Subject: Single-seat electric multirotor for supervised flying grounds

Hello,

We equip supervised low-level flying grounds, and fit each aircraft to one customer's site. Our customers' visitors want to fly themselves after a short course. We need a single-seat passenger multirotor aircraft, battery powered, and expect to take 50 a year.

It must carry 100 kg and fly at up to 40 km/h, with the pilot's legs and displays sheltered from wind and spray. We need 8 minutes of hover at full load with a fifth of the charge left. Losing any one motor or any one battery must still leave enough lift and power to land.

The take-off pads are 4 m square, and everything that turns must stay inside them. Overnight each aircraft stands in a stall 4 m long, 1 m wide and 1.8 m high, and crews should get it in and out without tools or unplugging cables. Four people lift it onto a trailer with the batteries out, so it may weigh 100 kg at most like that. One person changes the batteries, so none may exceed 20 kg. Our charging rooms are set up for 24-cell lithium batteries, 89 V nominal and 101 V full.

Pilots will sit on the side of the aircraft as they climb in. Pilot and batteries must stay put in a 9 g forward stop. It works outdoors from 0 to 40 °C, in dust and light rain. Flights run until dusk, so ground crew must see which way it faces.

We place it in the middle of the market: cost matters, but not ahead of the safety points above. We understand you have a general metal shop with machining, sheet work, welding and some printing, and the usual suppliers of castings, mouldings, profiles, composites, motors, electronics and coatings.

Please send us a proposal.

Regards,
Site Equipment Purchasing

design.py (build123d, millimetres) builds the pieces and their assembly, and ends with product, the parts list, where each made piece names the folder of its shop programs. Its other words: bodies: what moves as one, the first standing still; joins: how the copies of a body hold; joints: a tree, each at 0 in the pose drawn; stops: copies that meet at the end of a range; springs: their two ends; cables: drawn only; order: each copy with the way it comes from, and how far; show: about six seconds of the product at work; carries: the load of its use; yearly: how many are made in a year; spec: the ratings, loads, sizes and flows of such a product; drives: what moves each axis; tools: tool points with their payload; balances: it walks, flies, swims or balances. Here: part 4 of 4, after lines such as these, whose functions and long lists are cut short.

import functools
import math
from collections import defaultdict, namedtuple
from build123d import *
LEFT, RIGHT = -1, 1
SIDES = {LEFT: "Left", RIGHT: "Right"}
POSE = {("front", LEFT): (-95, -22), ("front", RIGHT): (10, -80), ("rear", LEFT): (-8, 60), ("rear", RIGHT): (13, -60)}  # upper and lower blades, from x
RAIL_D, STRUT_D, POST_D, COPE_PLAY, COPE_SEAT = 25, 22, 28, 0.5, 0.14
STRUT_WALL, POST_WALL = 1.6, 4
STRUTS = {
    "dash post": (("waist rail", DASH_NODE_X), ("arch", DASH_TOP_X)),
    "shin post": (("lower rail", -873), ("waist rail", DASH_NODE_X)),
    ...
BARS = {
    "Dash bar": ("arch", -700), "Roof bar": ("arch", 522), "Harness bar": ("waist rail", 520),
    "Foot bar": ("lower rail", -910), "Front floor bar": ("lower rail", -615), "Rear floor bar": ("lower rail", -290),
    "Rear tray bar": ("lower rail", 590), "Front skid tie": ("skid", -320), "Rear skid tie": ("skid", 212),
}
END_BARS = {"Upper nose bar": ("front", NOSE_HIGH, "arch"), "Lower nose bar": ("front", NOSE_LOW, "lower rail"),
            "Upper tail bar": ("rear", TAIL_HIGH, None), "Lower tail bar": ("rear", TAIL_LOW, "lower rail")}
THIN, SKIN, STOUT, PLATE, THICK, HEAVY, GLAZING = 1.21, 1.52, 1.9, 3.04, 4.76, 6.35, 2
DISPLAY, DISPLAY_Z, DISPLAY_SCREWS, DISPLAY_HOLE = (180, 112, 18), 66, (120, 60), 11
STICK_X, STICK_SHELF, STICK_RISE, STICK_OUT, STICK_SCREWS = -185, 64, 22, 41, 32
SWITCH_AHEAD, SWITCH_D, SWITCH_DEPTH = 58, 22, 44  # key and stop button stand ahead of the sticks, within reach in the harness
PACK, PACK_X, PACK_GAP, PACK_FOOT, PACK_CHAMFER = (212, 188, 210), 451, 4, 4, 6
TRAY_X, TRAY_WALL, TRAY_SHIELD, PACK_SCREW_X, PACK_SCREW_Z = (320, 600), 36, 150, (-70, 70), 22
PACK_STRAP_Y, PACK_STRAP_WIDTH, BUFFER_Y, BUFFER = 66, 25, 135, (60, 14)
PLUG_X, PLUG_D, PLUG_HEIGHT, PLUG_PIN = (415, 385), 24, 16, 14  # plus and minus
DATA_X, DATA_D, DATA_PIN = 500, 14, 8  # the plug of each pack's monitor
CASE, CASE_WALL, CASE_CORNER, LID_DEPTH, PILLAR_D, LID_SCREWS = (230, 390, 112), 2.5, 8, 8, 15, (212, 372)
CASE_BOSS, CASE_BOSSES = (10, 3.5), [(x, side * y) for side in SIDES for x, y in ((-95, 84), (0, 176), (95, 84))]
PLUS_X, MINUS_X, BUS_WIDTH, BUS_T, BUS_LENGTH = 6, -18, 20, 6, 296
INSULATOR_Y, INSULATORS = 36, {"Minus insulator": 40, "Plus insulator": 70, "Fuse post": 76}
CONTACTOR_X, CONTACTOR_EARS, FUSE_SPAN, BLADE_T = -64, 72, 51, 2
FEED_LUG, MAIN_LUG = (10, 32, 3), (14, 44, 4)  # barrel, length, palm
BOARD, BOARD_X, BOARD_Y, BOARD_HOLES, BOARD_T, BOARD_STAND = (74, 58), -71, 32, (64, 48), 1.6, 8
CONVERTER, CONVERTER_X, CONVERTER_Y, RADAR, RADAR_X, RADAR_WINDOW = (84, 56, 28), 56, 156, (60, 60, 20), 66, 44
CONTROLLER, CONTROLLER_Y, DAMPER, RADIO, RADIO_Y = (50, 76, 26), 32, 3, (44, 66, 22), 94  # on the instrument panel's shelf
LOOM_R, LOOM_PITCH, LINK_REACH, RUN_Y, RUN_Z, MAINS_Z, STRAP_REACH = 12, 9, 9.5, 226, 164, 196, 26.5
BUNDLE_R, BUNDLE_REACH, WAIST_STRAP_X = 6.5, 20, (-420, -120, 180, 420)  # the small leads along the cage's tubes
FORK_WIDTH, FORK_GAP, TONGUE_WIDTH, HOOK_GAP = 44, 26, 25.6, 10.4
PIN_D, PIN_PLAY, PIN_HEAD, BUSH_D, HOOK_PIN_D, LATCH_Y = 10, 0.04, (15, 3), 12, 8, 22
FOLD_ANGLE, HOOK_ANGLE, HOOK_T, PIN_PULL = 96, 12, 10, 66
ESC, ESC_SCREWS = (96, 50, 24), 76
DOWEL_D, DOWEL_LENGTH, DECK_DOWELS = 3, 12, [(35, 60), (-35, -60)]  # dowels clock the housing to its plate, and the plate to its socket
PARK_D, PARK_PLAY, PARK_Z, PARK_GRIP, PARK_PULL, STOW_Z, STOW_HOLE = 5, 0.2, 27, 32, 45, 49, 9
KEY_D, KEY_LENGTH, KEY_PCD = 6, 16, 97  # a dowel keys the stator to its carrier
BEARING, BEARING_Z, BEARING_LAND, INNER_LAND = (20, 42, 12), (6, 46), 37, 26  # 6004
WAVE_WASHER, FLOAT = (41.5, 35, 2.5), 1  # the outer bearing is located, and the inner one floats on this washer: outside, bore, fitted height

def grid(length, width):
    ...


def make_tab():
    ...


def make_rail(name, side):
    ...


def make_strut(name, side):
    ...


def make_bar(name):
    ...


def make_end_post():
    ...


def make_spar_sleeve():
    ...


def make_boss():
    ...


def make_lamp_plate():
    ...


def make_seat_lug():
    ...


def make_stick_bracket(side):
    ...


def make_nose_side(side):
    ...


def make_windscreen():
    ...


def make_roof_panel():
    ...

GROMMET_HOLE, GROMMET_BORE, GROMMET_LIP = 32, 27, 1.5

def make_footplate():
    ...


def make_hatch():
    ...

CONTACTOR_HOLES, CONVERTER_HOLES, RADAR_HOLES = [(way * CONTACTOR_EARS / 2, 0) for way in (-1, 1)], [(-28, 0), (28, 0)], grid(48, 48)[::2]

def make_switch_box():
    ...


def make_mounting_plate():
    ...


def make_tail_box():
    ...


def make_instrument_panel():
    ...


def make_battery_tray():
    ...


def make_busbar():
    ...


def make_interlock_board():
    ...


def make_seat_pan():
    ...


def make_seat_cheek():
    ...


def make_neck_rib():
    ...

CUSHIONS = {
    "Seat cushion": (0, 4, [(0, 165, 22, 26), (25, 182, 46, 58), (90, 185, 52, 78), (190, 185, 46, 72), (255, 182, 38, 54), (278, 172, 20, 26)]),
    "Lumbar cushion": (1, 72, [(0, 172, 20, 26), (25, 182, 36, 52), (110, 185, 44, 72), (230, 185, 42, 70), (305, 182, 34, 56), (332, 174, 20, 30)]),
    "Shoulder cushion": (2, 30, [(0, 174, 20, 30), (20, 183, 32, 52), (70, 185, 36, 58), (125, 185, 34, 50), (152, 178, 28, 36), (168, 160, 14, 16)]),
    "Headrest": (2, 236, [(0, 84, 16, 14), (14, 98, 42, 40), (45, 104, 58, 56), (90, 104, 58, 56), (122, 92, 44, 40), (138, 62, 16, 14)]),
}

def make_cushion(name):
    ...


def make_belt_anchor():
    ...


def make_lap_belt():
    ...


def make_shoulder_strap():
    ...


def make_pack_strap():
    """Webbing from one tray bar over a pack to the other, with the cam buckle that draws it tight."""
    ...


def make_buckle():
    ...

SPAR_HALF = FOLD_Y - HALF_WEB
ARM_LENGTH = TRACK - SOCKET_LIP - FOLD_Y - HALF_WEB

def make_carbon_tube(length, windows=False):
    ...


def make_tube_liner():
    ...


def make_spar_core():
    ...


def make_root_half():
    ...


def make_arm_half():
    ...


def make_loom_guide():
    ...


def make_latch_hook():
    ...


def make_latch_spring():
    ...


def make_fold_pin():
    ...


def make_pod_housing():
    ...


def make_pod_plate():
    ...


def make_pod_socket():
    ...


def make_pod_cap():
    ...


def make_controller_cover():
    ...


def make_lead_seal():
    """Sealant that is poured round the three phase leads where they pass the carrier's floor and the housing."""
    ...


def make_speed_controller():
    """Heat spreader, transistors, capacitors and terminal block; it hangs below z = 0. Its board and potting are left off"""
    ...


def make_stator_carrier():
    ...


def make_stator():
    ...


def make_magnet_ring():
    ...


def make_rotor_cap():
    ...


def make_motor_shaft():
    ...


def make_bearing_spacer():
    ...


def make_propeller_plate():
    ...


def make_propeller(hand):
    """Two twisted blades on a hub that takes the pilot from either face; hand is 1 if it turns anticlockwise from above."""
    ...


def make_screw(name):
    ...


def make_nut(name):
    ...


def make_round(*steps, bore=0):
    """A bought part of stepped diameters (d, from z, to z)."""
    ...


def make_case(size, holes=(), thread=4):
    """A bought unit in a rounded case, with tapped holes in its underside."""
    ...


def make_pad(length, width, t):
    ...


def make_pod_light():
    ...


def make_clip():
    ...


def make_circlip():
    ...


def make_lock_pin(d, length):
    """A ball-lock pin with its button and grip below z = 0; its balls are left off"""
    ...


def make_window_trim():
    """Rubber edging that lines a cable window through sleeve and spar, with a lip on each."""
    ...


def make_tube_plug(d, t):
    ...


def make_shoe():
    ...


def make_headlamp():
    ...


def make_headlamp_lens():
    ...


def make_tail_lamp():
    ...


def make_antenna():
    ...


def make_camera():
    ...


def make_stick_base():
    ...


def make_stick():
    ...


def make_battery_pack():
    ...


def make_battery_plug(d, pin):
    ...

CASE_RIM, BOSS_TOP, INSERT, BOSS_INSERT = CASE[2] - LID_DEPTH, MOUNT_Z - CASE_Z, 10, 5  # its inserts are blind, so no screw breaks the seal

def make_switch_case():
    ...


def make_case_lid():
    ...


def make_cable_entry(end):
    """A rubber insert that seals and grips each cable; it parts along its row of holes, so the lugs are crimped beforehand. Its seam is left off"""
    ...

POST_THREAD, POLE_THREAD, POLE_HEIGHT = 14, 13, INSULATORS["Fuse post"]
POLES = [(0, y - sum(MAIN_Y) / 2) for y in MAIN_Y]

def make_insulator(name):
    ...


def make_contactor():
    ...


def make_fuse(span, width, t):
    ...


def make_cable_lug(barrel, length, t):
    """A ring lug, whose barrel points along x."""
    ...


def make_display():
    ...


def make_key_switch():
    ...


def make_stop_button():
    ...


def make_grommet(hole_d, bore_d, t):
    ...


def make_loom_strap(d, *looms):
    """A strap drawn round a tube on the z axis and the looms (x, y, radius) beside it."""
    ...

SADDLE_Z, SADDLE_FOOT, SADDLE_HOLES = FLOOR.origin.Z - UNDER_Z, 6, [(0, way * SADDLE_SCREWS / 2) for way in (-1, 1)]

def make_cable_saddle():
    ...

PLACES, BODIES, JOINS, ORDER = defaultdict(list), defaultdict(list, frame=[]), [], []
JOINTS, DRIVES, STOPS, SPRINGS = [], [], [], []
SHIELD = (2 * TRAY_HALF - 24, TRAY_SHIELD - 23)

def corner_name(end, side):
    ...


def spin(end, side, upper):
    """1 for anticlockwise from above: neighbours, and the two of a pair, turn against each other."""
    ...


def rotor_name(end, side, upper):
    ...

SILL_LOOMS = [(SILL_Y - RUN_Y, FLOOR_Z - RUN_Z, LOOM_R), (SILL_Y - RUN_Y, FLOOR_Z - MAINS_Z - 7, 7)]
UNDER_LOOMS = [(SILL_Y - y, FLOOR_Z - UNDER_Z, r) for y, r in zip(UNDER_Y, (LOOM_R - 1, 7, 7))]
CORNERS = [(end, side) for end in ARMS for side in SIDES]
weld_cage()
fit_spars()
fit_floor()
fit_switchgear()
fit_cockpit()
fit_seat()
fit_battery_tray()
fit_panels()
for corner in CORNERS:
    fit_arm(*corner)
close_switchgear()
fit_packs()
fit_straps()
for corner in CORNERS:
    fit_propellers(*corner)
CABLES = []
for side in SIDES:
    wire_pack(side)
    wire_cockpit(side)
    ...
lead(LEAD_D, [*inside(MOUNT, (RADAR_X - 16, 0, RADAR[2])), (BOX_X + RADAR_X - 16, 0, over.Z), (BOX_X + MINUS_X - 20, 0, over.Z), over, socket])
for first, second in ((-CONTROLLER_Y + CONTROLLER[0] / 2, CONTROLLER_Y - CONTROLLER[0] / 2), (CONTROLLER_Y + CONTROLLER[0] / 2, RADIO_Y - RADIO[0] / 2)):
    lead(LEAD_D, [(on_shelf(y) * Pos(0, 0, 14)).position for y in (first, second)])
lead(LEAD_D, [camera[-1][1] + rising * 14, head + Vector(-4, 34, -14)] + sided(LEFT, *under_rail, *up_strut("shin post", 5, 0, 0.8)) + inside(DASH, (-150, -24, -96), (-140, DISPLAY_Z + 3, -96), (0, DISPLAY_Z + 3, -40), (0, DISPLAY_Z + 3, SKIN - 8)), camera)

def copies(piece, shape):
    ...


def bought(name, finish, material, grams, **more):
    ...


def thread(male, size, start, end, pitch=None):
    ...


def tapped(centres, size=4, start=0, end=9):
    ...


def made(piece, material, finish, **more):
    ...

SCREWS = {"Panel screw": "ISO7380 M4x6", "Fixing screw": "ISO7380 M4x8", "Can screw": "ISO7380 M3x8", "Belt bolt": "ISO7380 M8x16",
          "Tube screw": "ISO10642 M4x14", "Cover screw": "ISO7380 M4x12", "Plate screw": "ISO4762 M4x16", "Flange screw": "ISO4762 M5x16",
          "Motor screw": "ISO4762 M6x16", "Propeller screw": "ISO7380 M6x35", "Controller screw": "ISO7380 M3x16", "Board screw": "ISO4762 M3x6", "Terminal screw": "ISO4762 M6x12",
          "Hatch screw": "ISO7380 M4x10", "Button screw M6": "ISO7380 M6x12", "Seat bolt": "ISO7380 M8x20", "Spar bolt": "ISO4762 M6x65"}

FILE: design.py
LOCK_NUTS = {"Lock nut M6": "ISO7040 M6", "Lock nut M8": "ISO7040 M8", "Shaft nut": "ISO10511 M16x1.5"}

if __name__ == "__main__":
    assembly = Compound(children=[
        *copies("Arch", make_rail("arch", RIGHT)),  # Arch
        *copies("Left waist rail", make_rail("waist rail", LEFT)),  # Left waist rail
        *copies("Right waist rail", make_rail("waist rail", RIGHT)),  # Right waist rail
        *copies("Left lower rail", make_rail("lower rail", LEFT)),  # Left lower rail
        *copies("Right lower rail", make_rail("lower rail", RIGHT)),  # Right lower rail
        *copies("Left skid", make_rail("skid", LEFT)),  # Left skid
        *copies("Right skid", make_rail("skid", RIGHT)),  # Right skid
        *copies("Left dash post", make_strut("dash post", LEFT)),  # Left dash post
        *copies("Right dash post", make_strut("dash post", RIGHT)),  # Right dash post
        *copies("Left shin post", make_strut("shin post", LEFT)),  # Left shin post
        *copies("Right shin post", make_strut("shin post", RIGHT)),  # Right shin post
        *copies("Left diagonal", make_strut("diagonal", LEFT)),  # Left diagonal
        *copies("Right diagonal", make_strut("diagonal", RIGHT)),  # Right diagonal
        *copies("Left lower post", make_strut("lower post", LEFT)),  # Left lower post
        *copies("Right lower post", make_strut("lower post", RIGHT)),  # Right lower post
        *copies("Left upper post", make_strut("upper post", LEFT)),  # Left upper post
        *copies("Right upper post", make_strut("upper post", RIGHT)),  # Right upper post
        *copies("Left tail brace", make_strut("tail brace", LEFT)),  # Left tail brace
        *copies("Right tail brace", make_strut("tail brace", RIGHT)),  # Right tail brace
        *copies("Left skid strut", make_strut("skid strut", LEFT)),  # Left skid strut
        *copies("Right skid strut", make_strut("skid strut", RIGHT)),  # Right skid strut
        *copies("Dash bar", make_bar("Dash bar")),  # Dash bar
        *copies("Roof bar", make_bar("Roof bar")),  # Roof bar
        *copies("Harness bar", make_bar("Harness bar")),  # Harness bar
        *copies("Foot bar", make_bar("Foot bar")),  # Foot bar
        *copies("Front floor bar", make_bar("Front floor bar")),  # Front floor bar
        *copies("Rear floor bar", make_bar("Rear floor bar")),  # Rear floor bar
        *copies("Front tray bar", make_bar("Front tray bar")),  # Front tray bar
        *copies("Rear tray bar", make_bar("Rear tray bar")),  # Rear tray bar
        *copies("Front skid tie", make_bar("Front skid tie")),  # Front skid tie
        *copies("Rear skid tie", make_bar("Rear skid tie")),  # Rear skid tie
        *copies("Upper nose bar", make_bar("Upper nose bar")),  # Upper nose bar
        *copies("Lower nose bar", make_bar("Lower nose bar")),  # Lower nose bar
        *copies("Upper tail bar", make_bar("Upper tail bar")),  # Upper tail bar
        *copies("Lower tail bar", make_bar("Lower tail bar")),  # Lower tail bar
        *copies("End post", make_end_post()),  # End post
        *copies("Spar sleeve", make_spar_sleeve()),  # Spar sleeve
        *copies("Boss", make_boss()),  # Boss
        *copies("Tab", make_tab()),  # Tab
        *copies("Lamp plate", make_lamp_plate()),  # Lamp plate
        *copies("Seat lug", make_seat_lug()),  # Seat lug
        *copies("Left stick bracket", make_stick_bracket(LEFT)),  # Left stick bracket
        *copies("Right stick bracket", make_stick_bracket(RIGHT)),  # Right stick bracket
        *copies("Left nose side", make_nose_side(LEFT)),  # Left nose side
        *copies("Right nose side", make_nose_side(RIGHT)),  # Right nose side
        *copies("Windscreen", make_windscreen()),  # Windscreen
        *copies("Roof panel", make_roof_panel()),  # Roof panel
        *copies("Footplate", make_footplate()),  # Footplate
        *copies("Hatch", make_hatch()),  # Hatch
        *copies("Switch box", make_switch_box()),  # Switch box
        *copies("Mounting plate", make_mounting_plate()),  # Mounting plate
        *copies("Tail box", make_tail_box()),  # Tail box
        *copies("Instrument panel", make_instrument_panel()),  # Instrument panel
        *copies("Battery tray", make_battery_tray()),  # Battery tray
        *copies("Busbar", make_busbar()),  # Busbar
        *copies("Interlock board", make_interlock_board()),  # Interlock board
        *copies("Seat pan", make_seat_pan()),  # Seat pan
        *copies("Seat cheek", make_seat_cheek()),  # Seat cheek
        *copies("Neck rib", make_neck_rib()),  # Neck rib
        *copies("Seat cushion", make_cushion("Seat cushion")),  # Seat cushion
        *copies("Lumbar cushion", make_cushion("Lumbar cushion")),  # Lumbar cushion
        *copies("Shoulder cushion", make_cushion("Shoulder cushion")),  # Shoulder cushion
        *copies("Headrest", make_cushion("Headrest")),  # Headrest
        *copies("Lap belt", make_lap_belt()),  # Lap belt
        *copies("Shoulder strap", make_shoulder_strap()),  # Shoulder strap
        *copies("Pack strap", make_pack_strap()),  # Pack strap
        *copies("Belt anchor", make_belt_anchor()),  # Belt anchor
        *copies("Buckle", make_buckle()),  # Buckle
        *copies("Spar", make_carbon_tube(2 * SPAR_HALF, windows=True)),  # Spar
        *copies("Arm tube", make_carbon_tube(ARM_LENGTH)),  # Arm tube
        *copies("Tube liner", make_tube_liner()),  # Tube liner
        *copies("Spar core", make_spar_core()),  # Spar core
        *copies("Root half", make_root_half()),  # Root half
        *copies("Arm half", make_arm_half()),  # Arm half
        *copies("Loom guide", make_loom_guide()),  # Loom guide
        *copies("Latch hook", make_latch_hook()),  # Latch hook
        *copies("Latch spring", make_latch_spring()),  # Latch spring
        *copies("Fold pin", make_fold_pin()),  # Fold pin
        *copies("Safety pin", make_lock_pin(PIN_D, FORK_WIDTH + 8)),  # Safety pin
        *copies("Parking pin", make_lock_pin(PARK_D, PARK_GRIP + 5)),  # Parking pin
        *copies("Pin clip", make_clip()),  # Pin clip
        *copies("Hook pin", make_round((HOOK_PIN_D, 0, 24))),  # Hook pin
        *copies("Pivot bush", make_round((BUSH_D + 0.04, 0, 25), bore=PIN_D)),  # Pivot bush
        *copies("Pod housing", make_pod_housing()),  # Pod housing
        *copies("Pod plate", make_pod_plate()),  # Pod plate
        *copies("Pod dowel", make_round((DOWEL_D, 0, DOWEL_LENGTH))),  # Pod dowel
        *copies("Pod socket", make_pod_socket()),  # Pod socket
        *copies("Pod cap", make_pod_cap()),  # Pod cap
        *copies("Controller cover", make_controller_cover()),  # Controller cover
        *copies("Speed controller", make_speed_controller()),  # Speed controller
        *copies("Position light", make_pod_light()),  # Position light
        *copies("Marker light", make_pod_light()),  # Marker light
        *copies("Stator carrier", make_stator_carrier()),  # Stator carrier
        *copies("Stator", make_stator()),  # Stator
        *copies("Stator key", make_round((KEY_D, 0, KEY_LENGTH))),  # Stator key
        *copies("Lead seal", make_lead_seal()),  # Lead seal
        *copies("Rotor cap", make_rotor_cap()),  # Rotor cap
        *copies("Motor shaft", make_motor_shaft()),  # Motor shaft
        *copies("Bearing spacer", make_bearing_spacer()),  # Bearing spacer
        *copies("Propeller plate", make_propeller_plate()),  # Propeller plate
        *copies("Magnet ring", make_magnet_ring()),  # Magnet ring
        *copies("Bearing inner ring", make_round((27, 0, BEARING[2]), bore=BEARING[0])),  # Bearing inner ring
        *copies("Bearing outer ring", make_round((BEARING[1], 0, BEARING[2]), bore=27.6)),  # Bearing outer ring
        *copies("Wave washer", make_round((WAVE_WASHER[0], 0, WAVE_WASHER[2]), bore=WAVE_WASHER[1])),  # Wave washer
        *copies("Circlip", make_circlip()),  # Circlip
        *copies("Clockwise propeller", make_propeller(-1)),  # Clockwise propeller
        *copies("Anticlockwise propeller", make_propeller(1)),  # Anticlockwise propeller
        *copies("Battery pack", make_battery_pack()),  # Battery pack
        *copies("Battery plug", make_battery_plug(PLUG_D, PLUG_PIN)),  # Battery plug
        *copies("Data plug", make_battery_plug(DATA_D, DATA_PIN)),  # Data plug
        *copies("Pack buffer", make_pad(*BUFFER, PACK_X - PACK[0] / 2 - TRAY_X[0] - STOUT)),  # Pack buffer
        *copies("Switch case", make_switch_case()),  # Switch case
        *copies("Case lid", make_case_lid()),  # Case lid
        *copies("Front cable entry", make_cable_entry("front")),  # Front cable entry
        *copies("Rear cable entry", make_cable_entry("rear")),  # Rear cable entry
        *copies("Minus insulator", make_insulator("Minus insulator")),  # Minus insulator
        *copies("Plus insulator", make_insulator("Plus insulator")),  # Plus insulator
        *copies("Fuse post", make_insulator("Fuse post")),  # Fuse post
        *copies("Contactor", make_contactor()),  # Contactor
        *copies("Main fuse", make_fuse(PLUS_X - CONTACTOR_X, 22, MAIN_LUG[2])),  # Main fuse
        *copies("Motor fuse", make_fuse(FUSE_SPAN, 16, BLADE_T)),  # Motor fuse
        *copies("Main lug", make_cable_lug(*MAIN_LUG)),  # Main lug
        *copies("Feed lug", make_cable_lug(*FEED_LUG)),  # Feed lug
        *copies("Display", make_display()),  # Display
        *copies("Key switch", make_key_switch()),  # Key switch
        *copies("Stop button", make_stop_button()),  # Stop button
        *copies("Stick base", make_stick_base()),  # Stick base
        *copies("Stick", make_stick()),  # Stick
        *copies("Headlamp", make_headlamp()),  # Headlamp
        *copies("Headlamp lens", make_headlamp_lens()),  # Headlamp lens
        *copies("Tail lamp", make_tail_lamp()),  # Tail lamp
        *copies("Antenna", make_antenna()),  # Antenna
        *copies("Camera", make_camera()),  # Camera

        *copies("Fire shield", make_pad(*SHIELD, 1)),  # Fire shield
        *copies("Damper pad", make_pad(*CONTROLLER[:2], DAMPER)),  # Damper pad
        *copies("Flight controller", make_case(CONTROLLER)),  # Flight controller
        *copies("Radio", make_case(RADIO)),  # Radio
        *copies("Radar", make_case(RADAR, RADAR_HOLES)),  # Radar
        *copies("Converter", make_case(CONVERTER, CONVERTER_HOLES)),  # Converter
        *copies("Switch nut", make_round((29, 0, 6), bore=SWITCH_D)),  # Switch nut
        *copies("Grommet", make_grommet(GROMMET_HOLE, GROMMET_BORE, SKIN)),  # Grommet
        *copies("Floor grommet", make_grommet(GROMMET_HOLE, GROMMET_BORE, PLATE)),  # Floor grommet
        *copies("Pin grommet", make_grommet(STOW_HOLE, PARK_D - PARK_PLAY, HEAVY)),  # Pin grommet
        *copies("Window trim", make_window_trim()),  # Window trim
        *copies("Loom strap", make_loom_strap(POST_D, (STRAP_REACH, 0, LOOM_R))),  # Loom strap
        *copies("Sill strap", make_loom_strap(RAIL_D, *SILL_LOOMS)),  # Sill strap
        *copies("Under strap", make_loom_strap(RAIL_D, *UNDER_LOOMS)),  # Under strap
        *copies("Waist strap", make_loom_strap(POST_D, (BUNDLE_REACH + (POST_D - RAIL_D) / 2, 0, BUNDLE_R))),  # Waist strap
        *copies("Lead strap", make_loom_strap(STRUT_D, (BUNDLE_REACH, 0, BUNDLE_R))),  # Lead strap
        *copies("Cable saddle", make_cable_saddle()),  # Cable saddle
        *copies("Skid shoe", make_shoe()),  # Skid shoe
        *copies("Post plug", make_tube_plug(POST_D, POST_WALL)),  # Post plug
        *copies("Standoff", make_round((4.2, 0, BOARD_STAND), bore=3)),  # Standoff
        *copies("Panel screw", make_screw(SCREWS["Panel screw"])),  # Panel screw
        *copies("Fixing screw", make_screw(SCREWS["Fixing screw"])),  # Fixing screw
        *copies("Hatch screw", make_screw(SCREWS["Hatch screw"])),  # Hatch screw
        *copies("Can screw", make_screw(SCREWS["Can screw"])),  # Can screw
        *copies("Belt bolt", make_screw(SCREWS["Belt bolt"])),  # Belt bolt
        *copies("Tube screw", make_screw(SCREWS["Tube screw"])),  # Tube screw
        *copies("Cover screw", make_screw(SCREWS["Cover screw"])),  # Cover screw
        *copies("Plate screw", make_screw(SCREWS["Plate screw"])),  # Plate screw
        *copies("Flange screw", make_screw(SCREWS["Flange screw"])),  # Flange screw
        *copies("Motor screw", make_screw(SCREWS["Motor screw"])),  # Motor screw
        *copies("Propeller screw", make_screw(SCREWS["Propeller screw"])),  # Propeller screw
        *copies("Controller screw", make_screw(SCREWS["Controller screw"])),  # Controller screw
        *copies("Board screw", make_screw(SCREWS["Board screw"])),  # Board screw
        *copies("Terminal screw", make_screw(SCREWS["Terminal screw"])),  # Terminal screw
        *copies("Button screw M6", make_screw(SCREWS["Button screw M6"])),  # Button screw M6
        *copies("Seat bolt", make_screw(SCREWS["Seat bolt"])),  # Seat bolt
        *copies("Spar bolt", make_screw(SCREWS["Spar bolt"])),  # Spar bolt
        *copies("Lock nut M6", make_nut(LOCK_NUTS["Lock nut M6"])),  # Lock nut M6
        *copies("Lock nut M8", make_nut(LOCK_NUTS["Lock nut M8"])),  # Lock nut M8
        *copies("Shaft nut", make_nut(LOCK_NUTS["Shaft nut"])),  # Shaft nut
    ])

COATED, ANODISED = "black paint", "black anodised"
TUBE_PIECES = ["Arch", "End post", "Spar sleeve", "Boss", "Front tray bar", *BARS, *END_BARS] + [f"{hand} {name}" for hand in SIDES.values() for name in ("waist rail", "lower rail", "skid", *STRUTS)]
SHEET_PIECES = ["Tab", "Lamp plate", "Seat lug", "Left stick bracket", "Right stick bracket", "Left nose side", "Right nose side", "Roof panel", "Footplate", "Hatch", "Switch box",
                "Tail box", "Instrument panel", "Battery tray", "Seat pan", "Seat cheek", "Neck rib"]
MACHINED_PIECES = ["Pod plate", "Pod socket", "Controller cover", "Stator carrier", "Rotor cap", "Propeller plate"]
MOTOR_KIT, HARNESS, JOYSTICK = "frameless outrunner motor 13830, 36 slots, 42 poles, 120 V 13 kW", "four-point harness, 48 mm webbing", "Hall-effect joystick, spring-centred, with two separate outputs"
HEADLAMP, UPHOLSTERY = "round LED headlamp 52 mm, 12 V 6 W", "upholstered bucket seat pad, fabric over foam"
ALL_ROTORS = [(end, side, upper) for end, side in CORNERS for upper in (True, False)]


def spun(turns_made):
    """Every rotor turned its own way, ending with its blades fore and aft."""
    return {rotor_name(*r): spin(*r) * 360 * turns_made - POSE[r[:2]][not r[2]] for r in ALL_ROTORS}


def each_corner(word, value):
    return {f"{corner_name(*c)} {word}": value for c in CORNERS}


def pins(move, safety, parking):
    return each_corner(f"safety pin.{move}", safety) | each_corner(f"parking pin.{move}", parking)


product = {
    "name": "Single-seat coaxial eight-rotor aircraft",
    "yearly": 50,
    "pieces": {
        **{piece: made(piece, "aluminium 6061-T6", COATED) for piece in TUBE_PIECES},
        **{piece: made(piece, "aluminium 5052-H32", COATED) for piece in SHEET_PIECES},
        **{piece: made(piece, "aluminium 6061-T6", ANODISED) for piece in MACHINED_PIECES},
        **{piece: made(piece, "aluminium 7075-T6", ANODISED) for piece in ("Root half", "Arm half")},
        **{piece: made(piece, "aluminium 6061-T6", "aluminium") for piece in ("Tube liner", "Spar core", "Bearing spacer")},
        "Pod housing": made("Pod housing", "aluminium 6063-T6", ANODISED),
        "Mounting plate": made("Mounting plate", "aluminium 5052-H32", "aluminium"),
        **{piece: made(piece, "PA12", "black plastic") for piece in ("Pod cap", "Loom guide")},
        "Windscreen": made("Windscreen", "PC", "clear"),
        "Busbar": made("Busbar", "copper", "tin"),
        "Interlock board": made("Interlock board", "FR4", "green plastic"),
        # the 42CrMo4 bar comes quenched and tempered
        "Motor shaft": made("Motor shaft", "alloy steel 42CrMo4", "zinc steel"),
        "Fold pin": made("Fold pin", "alloy steel 42CrMo4", "nickel"),
        "Latch hook": made("Latch hook", "alloy steel 42CrMo4", "zinc steel"),
        "Latch spring": made("Latch spring", "stainless steel 304", "stainless steel"),
        **{piece: {"bought": name, "finish": "blackened steel"} for piece, name in (SCREWS | LOCK_NUTS).items()},
        "Bearing inner ring": {"bought": "BEARING 6004"},
        "Bearing outer ring": {"bought": "BEARING 6004"},
        "Hook pin": {"bought": "ISO2338 8x24"},
        "Stator key": {"bought": "ISO2338 6x16"},
        "Pin clip": {"bought": "DIN6799 8"},
        "Pod dowel": {"bought": "ISO2338 3x12"},
        "Circlip": bought("internal circlip DIN 472 42 x 1.75", "blackened steel", "spring steel", 5, flexible=True),
        "Wave washer": bought("wave spring washer 41.5 x 35 for 6004, 4 free, 120 N at 2.5", "blackened steel", "spring steel", 2),
        "Standoff": {"bought": "STANDOFF M3x8"},
        "Pivot bush": bought("plain bush 10 x 12 x 25", "bronze", "phosphor bronze", 8),
        "Safety pin": bought("ball-lock pin 10 x 45, 17-4PH", "stainless steel", "stainless steel 420", 50),
        "Parking pin": bought("ball-lock pin 5 x 32", "stainless steel", "stainless steel 420", 14),
        "Spar": bought("roll-wrapped carbon-fibre tube 50 x 44 x 472, ground to 50 h9, cut and drilled", "#26272b plastic", "carbon fibre", 315),
        "Arm tube": bought("roll-wrapped carbon-fibre tube 50 x 44 x 732, ground to 50 h9, cut and drilled", "#26272b plastic", "carbon fibre", 500),
        "Clockwise propeller": bought("carbon-fibre propeller 57 x 26 inch, clockwise", "#222327 plastic", "carbon fibre", 520),
        "Anticlockwise propeller": bought("carbon-fibre propeller 57 x 26 inch, anticlockwise", "#222327 plastic", "carbon fibre", 520),
        "Stator": bought(MOTOR_KIT, "#5a3320 paint", "electrical steel M270-35A", 1300),
        "Magnet ring": bought(MOTOR_KIT, "#2b2b38 paint", "mild steel S235", 720),
        "Speed controller": bought("potted field-oriented motor controller, 120 V 100 A, 220 A peak, two isolated CAN ports", "#24402c plastic", "aluminium 6061-T6", 220, threads=tapped([(way * ESC_SCREWS / 2, 0) for way in (1, -1)], 3, 0, -6)),
        "Position light": bought("LED module, green, 12 V 1 W", "#7fe6c0 plastic", "PC", 12),
        "Marker light": bought("LED module, amber, 12 V 1 W", "#e8bc4a plastic", "PC", 12),
        "Headlamp": bought(HEADLAMP, COATED, "aluminium A380", 130, threads=[thread(True, 8, (0, 0, 0), (0, 0, -16))]),
        "Headlamp lens": bought(HEADLAMP, "white plastic", "PC", 12),
        "Tail lamp": bought("self-adhesive LED strip lamp, red, 12 V 2 W", "#c8202a plastic", "PC", 20),
        "Antenna": bought("helical GNSS antenna with compass", "black plastic", "ASA", 25, threads=[thread(True, 8, (0, 0, 0), (0, 0, -10))]),
        "Camera": bought("ball camera 46 mm, 12 V 1 W", "dark grey plastic", "ASA", 70, threads=[thread(True, 8, (0, 0, 0), (0, 0, -10))]),
        "Stick base": bought(JOYSTICK, "black plastic", "PA6-GF30", 110, threads=tapped(grid(STICK_SCREWS, STICK_SCREWS))),
        "Stick": bought(JOYSTICK, "black plastic", "PA6-GF30", 50),
        "Display": bought("7 inch display with two isolated inputs and a camera input, 12 V 5 W", "#141a26 plastic", "PC-ABS", 330, threads=tapped(grid(*DISPLAY_SCREWS))),
        "Key switch": bought("guarded key switch 22 mm, two poles, IP65, 12 V 10 A", "black plastic", "PC", 70, threads=[thread(True, SWITCH_D, (0, 0, 0), (0, 0, -14), 1)]),
        "Stop button": bought("guarded stop button 22 mm, two poles normally closed, IP65, 12 V 5 A", "#c8202a plastic", "PC", 55, threads=[thread(True, SWITCH_D, (0, 0, 0), (0, 0, -14), 1)]),
        "Switch nut": bought("ring nut M22 x 1", "black plastic", "PA6-GF30", 3, threads=[thread(False, SWITCH_D, (0, 0, 0), (0, 0, 6), 1)]),
        "Flight controller": bought("sealed flight controller with inertial unit, satellite receiver and four CAN ports, 12 V 3 W", "dark grey plastic", "PC-ABS", 95),
        "Damper pad": bought("self-adhesive damping pad 3 mm", "black rubber", "foam", 4),
        "Radio": bought("control and telemetry radio, 12 V 2 W", "dark grey plastic", "PC-ABS", 50),
        "Radar": bought("radar height sensor, 12 V 2 W", "dark grey plastic", "PC-ABS", 90, threads=tapped(RADAR_HOLES)),
        "Converter": bought("isolated converter with fused input leads, 60 to 130 V in, 13.8 V 10 A out", "aluminium", "aluminium 6063-T6", 230, threads=tapped(CONVERTER_HOLES)),
        "Contactor": bought("sealed DC contactor 500 A, 1000 A peak, with precharge and auxiliary contact, coil 12 V 2 W holding, 3.8 A for 0.13 s to pull in", "black plastic", "PBT-GF30 V0", 430,
                            threads=tapped(CONTACTOR_HOLES, 4, 0, 8) + tapped(POLES, 6, POLE_HEIGHT, POLE_HEIGHT - POLE_THREAD)),
        "Main fuse": bought("bolt-in fuse 630 A 150 V", "white plastic", "copper", 60),
        "Motor fuse": bought("fast bolt-in fuse 200 A 150 V, 51 mm centres", "white plastic", "copper", 20),
        "Main lug": bought("crimp ring lug 50 mm2 M6", "tin", "copper", 25),
        "Feed lug": bought("crimp ring lug 16 mm2 M6", "tin", "copper", 9),
        **{piece: bought(f"standoff insulator {height} mm M6", "#a02820 plastic", "PBT-GF30 V0", height // 2, threads=tapped([(0, 0)], 6, 0, POST_THREAD) + tapped([(0, 0)], 6, height, height - POST_THREAD))
           for piece, height in INSULATORS.items()},
        "Switch case": bought("base of a sealed enclosure 390 x 230 x 112, IP67, with slots for cable entries", "dark grey plastic", "PC V0", 740,
                              threads=tapped(grid(*LID_SCREWS), 4, 0, INSERT) + tapped(grid(*LID_SCREWS), 4, CASE_RIM, CASE_RIM - INSERT) + tapped(CASE_BOSSES, 4, BOSS_TOP, BOSS_TOP - BOSS_INSERT)),
        "Case lid": bought("lid of a sealed enclosure 390 x 230, IP67, with foamed-in gasket", "dark grey plastic", "PC V0", 300),
        "Front cable entry": bought("split cable entry seal for 8 cables, IP66", "black rubber", "rubber EPDM", 18),
        "Rear cable entry": bought("split cable entry seal for 7 cables, IP66", "black rubber", "rubber EPDM", 24),
        "Battery pack": bought("lithium battery pack 24S 89 V 42 Ah, 450 A, 550 A for 2 minutes, 800 A peak, in a hard case with fuse, protection, thermistors and data port", "#17181b plastic", "PC-ABS V0", 18000,
                               threads=[thread(False, 6, (x, side * PACK[1] / 2, PACK_SCREW_Z - STOUT), (x, side * (PACK[1] / 2 - 14), PACK_SCREW_Z - STOUT)) for x in PACK_SCREW_X for side in SIDES]),
        "Battery plug": bought("keyed latching single-pole battery plug, 450 A, 550 A for 2 minutes, 800 A peak", "black plastic", "PBT-GF30 V0", 70),
        "Data plug": bought("keyed latching four-pole signal plug, IP67", "black plastic", "PA6-GF30", 8),
        "Pack strap": bought("polyester cam-buckle strap 25 mm, 5 kN, with sewn loops", "black fabric", "fabric", 70),
        "Pack buffer": bought("rubber buffer 60 x 14 x 23", "black rubber", "rubber EPDM", 22),
        "Fire shield": bought("mica sheet 1 mm", "grey plastic", "mica", 100),
        "Grommet": bought("cable grommet 32 x 27 for 1.5 mm sheet", "black rubber", "rubber EPDM", 2),
        "Floor grommet": bought("cable grommet 32 x 27 for 3 mm sheet", "black rubber", "rubber EPDM", 3),
        "Pin grommet": bought("grommet 9 x 4.8 for 6 mm sheet", "black rubber", "rubber EPDM", 1),
        "Window trim": bought("rubber edge trim for a 6 mm wall, 125 long", "black rubber", "rubber EPDM", 4),
        "Lead seal": bought("neutral-cure silicone sealant", "black rubber", "silicone", 3),
        **{piece: bought("hook-and-loop cable strap 10 x 150", "black fabric", "fabric", 2) for piece in ("Loom strap", "Waist strap", "Lead strap")},
        **{piece: bought("hook-and-loop cable strap 10 x 250", "black fabric", "fabric", 3) for piece in ("Sill strap", "Under strap")},
        "Cable saddle": bought("cable saddle 27 mm with two M4 inserts", "black plastic", "PA6", 6, threads=tapped(SADDLE_HOLES, 4, 0, SADDLE_FOOT)),
        "Skid shoe": bought("split tube pad 25 x 30 x 60", "black rubber", "rubber EPDM", 11),
        "Post plug": bought("ribbed tube plug 28 x 4", "black rubber", "TPE", 4),
        **{piece: bought(f"{UPHOLSTERY}: {piece.lower()}", "black fabric", "foam", grams) for piece, grams in zip(CUSHIONS, (400, 420, 180, 110))},
        "Lap belt": bought(HARNESS, "#c8343c fabric", "fabric", 90),
        "Shoulder strap": bought(HARNESS, "#c8343c fabric", "fabric", 110),
        "Belt anchor": bought(HARNESS, "blackened steel", "steel S355", 20),
        "Buckle": bought(HARNESS, COATED, "aluminium A380", 140),
    },
    "bodies": BODIES,
    "joins": JOINS,  # welds are TIG fillets; glue is structural epoxy on the carbon tubes, silicone at the lead seals and contact adhesive or film elsewhere
    "joints": JOINTS,
    "stops": STOPS,
    "springs": SPRINGS,
    "drives": DRIVES,
    "tools": [{"on": "Seat pan-1", "at": [0, 0, 300], "payload_kg": 100}],
    "balances": True,
    "carries": [{"on": ["Seat pan-1"], "newtons": 1000}],  # the pilot, who bears on the pan's floor and back through the cushions
    # With 100 kg aboard it hovers at 1730 rpm and 22 N m a rotor; at 2400 rpm and 44 N m it lifts nearly twice its weight.
    # 89 V traction rail (101 V full, 79 V at full load), insulated from the cage: two packs in parallel, each by 50 mm2 leads
    #   through a contactor with precharge and a 630 A fuse to the busbars. Each gives 205 A in hover, 430 A if it hovers
    #   alone, and 745 A for seconds. Each of the eight controllers (52 A hover, 186 A at 50 N m and 2400 rpm) has its own
    #   200 A fuse, which clears long before the packs' fuses, its own 16 mm2 pair, and three 10 mm2 phase leads to its
    #   motor. No brakes or encoders.
    # Two 13.8 V channels of 2 A, left and right, that share no wire; either flies the aircraft alone. Each has a converter on
    #   its own pack, ahead of the contactor, an interlock board, and one pole of the key and of the stop button. The board has
    #   a fuse for each outlet: flight controller, contactor coil, headlamp, tail lamp, radar, and display with radio. A diode
    #   and capacitors carry controller and coil while another outlet's fuse clears. Only the two lamps share a plug and its pin-out.
    # Each pack's monitor reports cell voltages, temperature and current to its side's flight controller; the controllers
    #   compare by a link, warn on the display, and close the contactors only if the packs are within 1 V. A closed contactor
    #   holds itself by its auxiliary contact, until the stop button or the key opens it.
    # Each flight controller has a CAN cable of its own to each pod, with 120 ohm at both ends and no branch; it passes both
    #   controllers there, which light the lenses. Each stick has an output to each flight controller, and antennas, display
    #   and radio plug into them; the camera plugs into the display, and the radar into the right board.
    "cables": CABLES,
    "order": ORDER,
    "show": [
        {"move": {**spun(0), **pins("slide", PIN_PULL, PARK_PULL)}, "seconds": 0.3},
        {"move": {**pins("turn", 180, 180), **each_corner("latch", HOOK_ANGLE)}, "seconds": 0.2},
        {"move": pins("slide", PIN_PULL, 0), "seconds": 0.1},
        {"move": each_corner("fold", FOLD_ANGLE), "seconds": 0.9},
        {"move": pins("slide", 0, 0), "seconds": 0.2},
        {"move": pins("slide", PIN_PULL, 0), "seconds": 0.2},
        {"move": each_corner("fold", 0), "seconds": 0.9},
        {"move": {**pins("slide", PIN_PULL, PARK_PULL), **each_corner("latch", 0)}, "seconds": 0.1},
        {"move": pins("turn", 0, 0), "seconds": 0.2},
        {"move": pins("slide", 0, 0), "seconds": 0.2},
        {"move": {**spun(2), "left stick.tilt": 15}, "seconds": 1.2, "steady": True},
        {"move": {**spun(7), "left stick.tilt": 0, "right stick.lean": 15}, "seconds": 1.5, "steady": True},
        {"move": {**spun(10), "right stick.lean": 0}, "seconds": 1, "steady": True},
    ],
    "spec": {"grams": 85000 + 36000, "volts": 89},
}
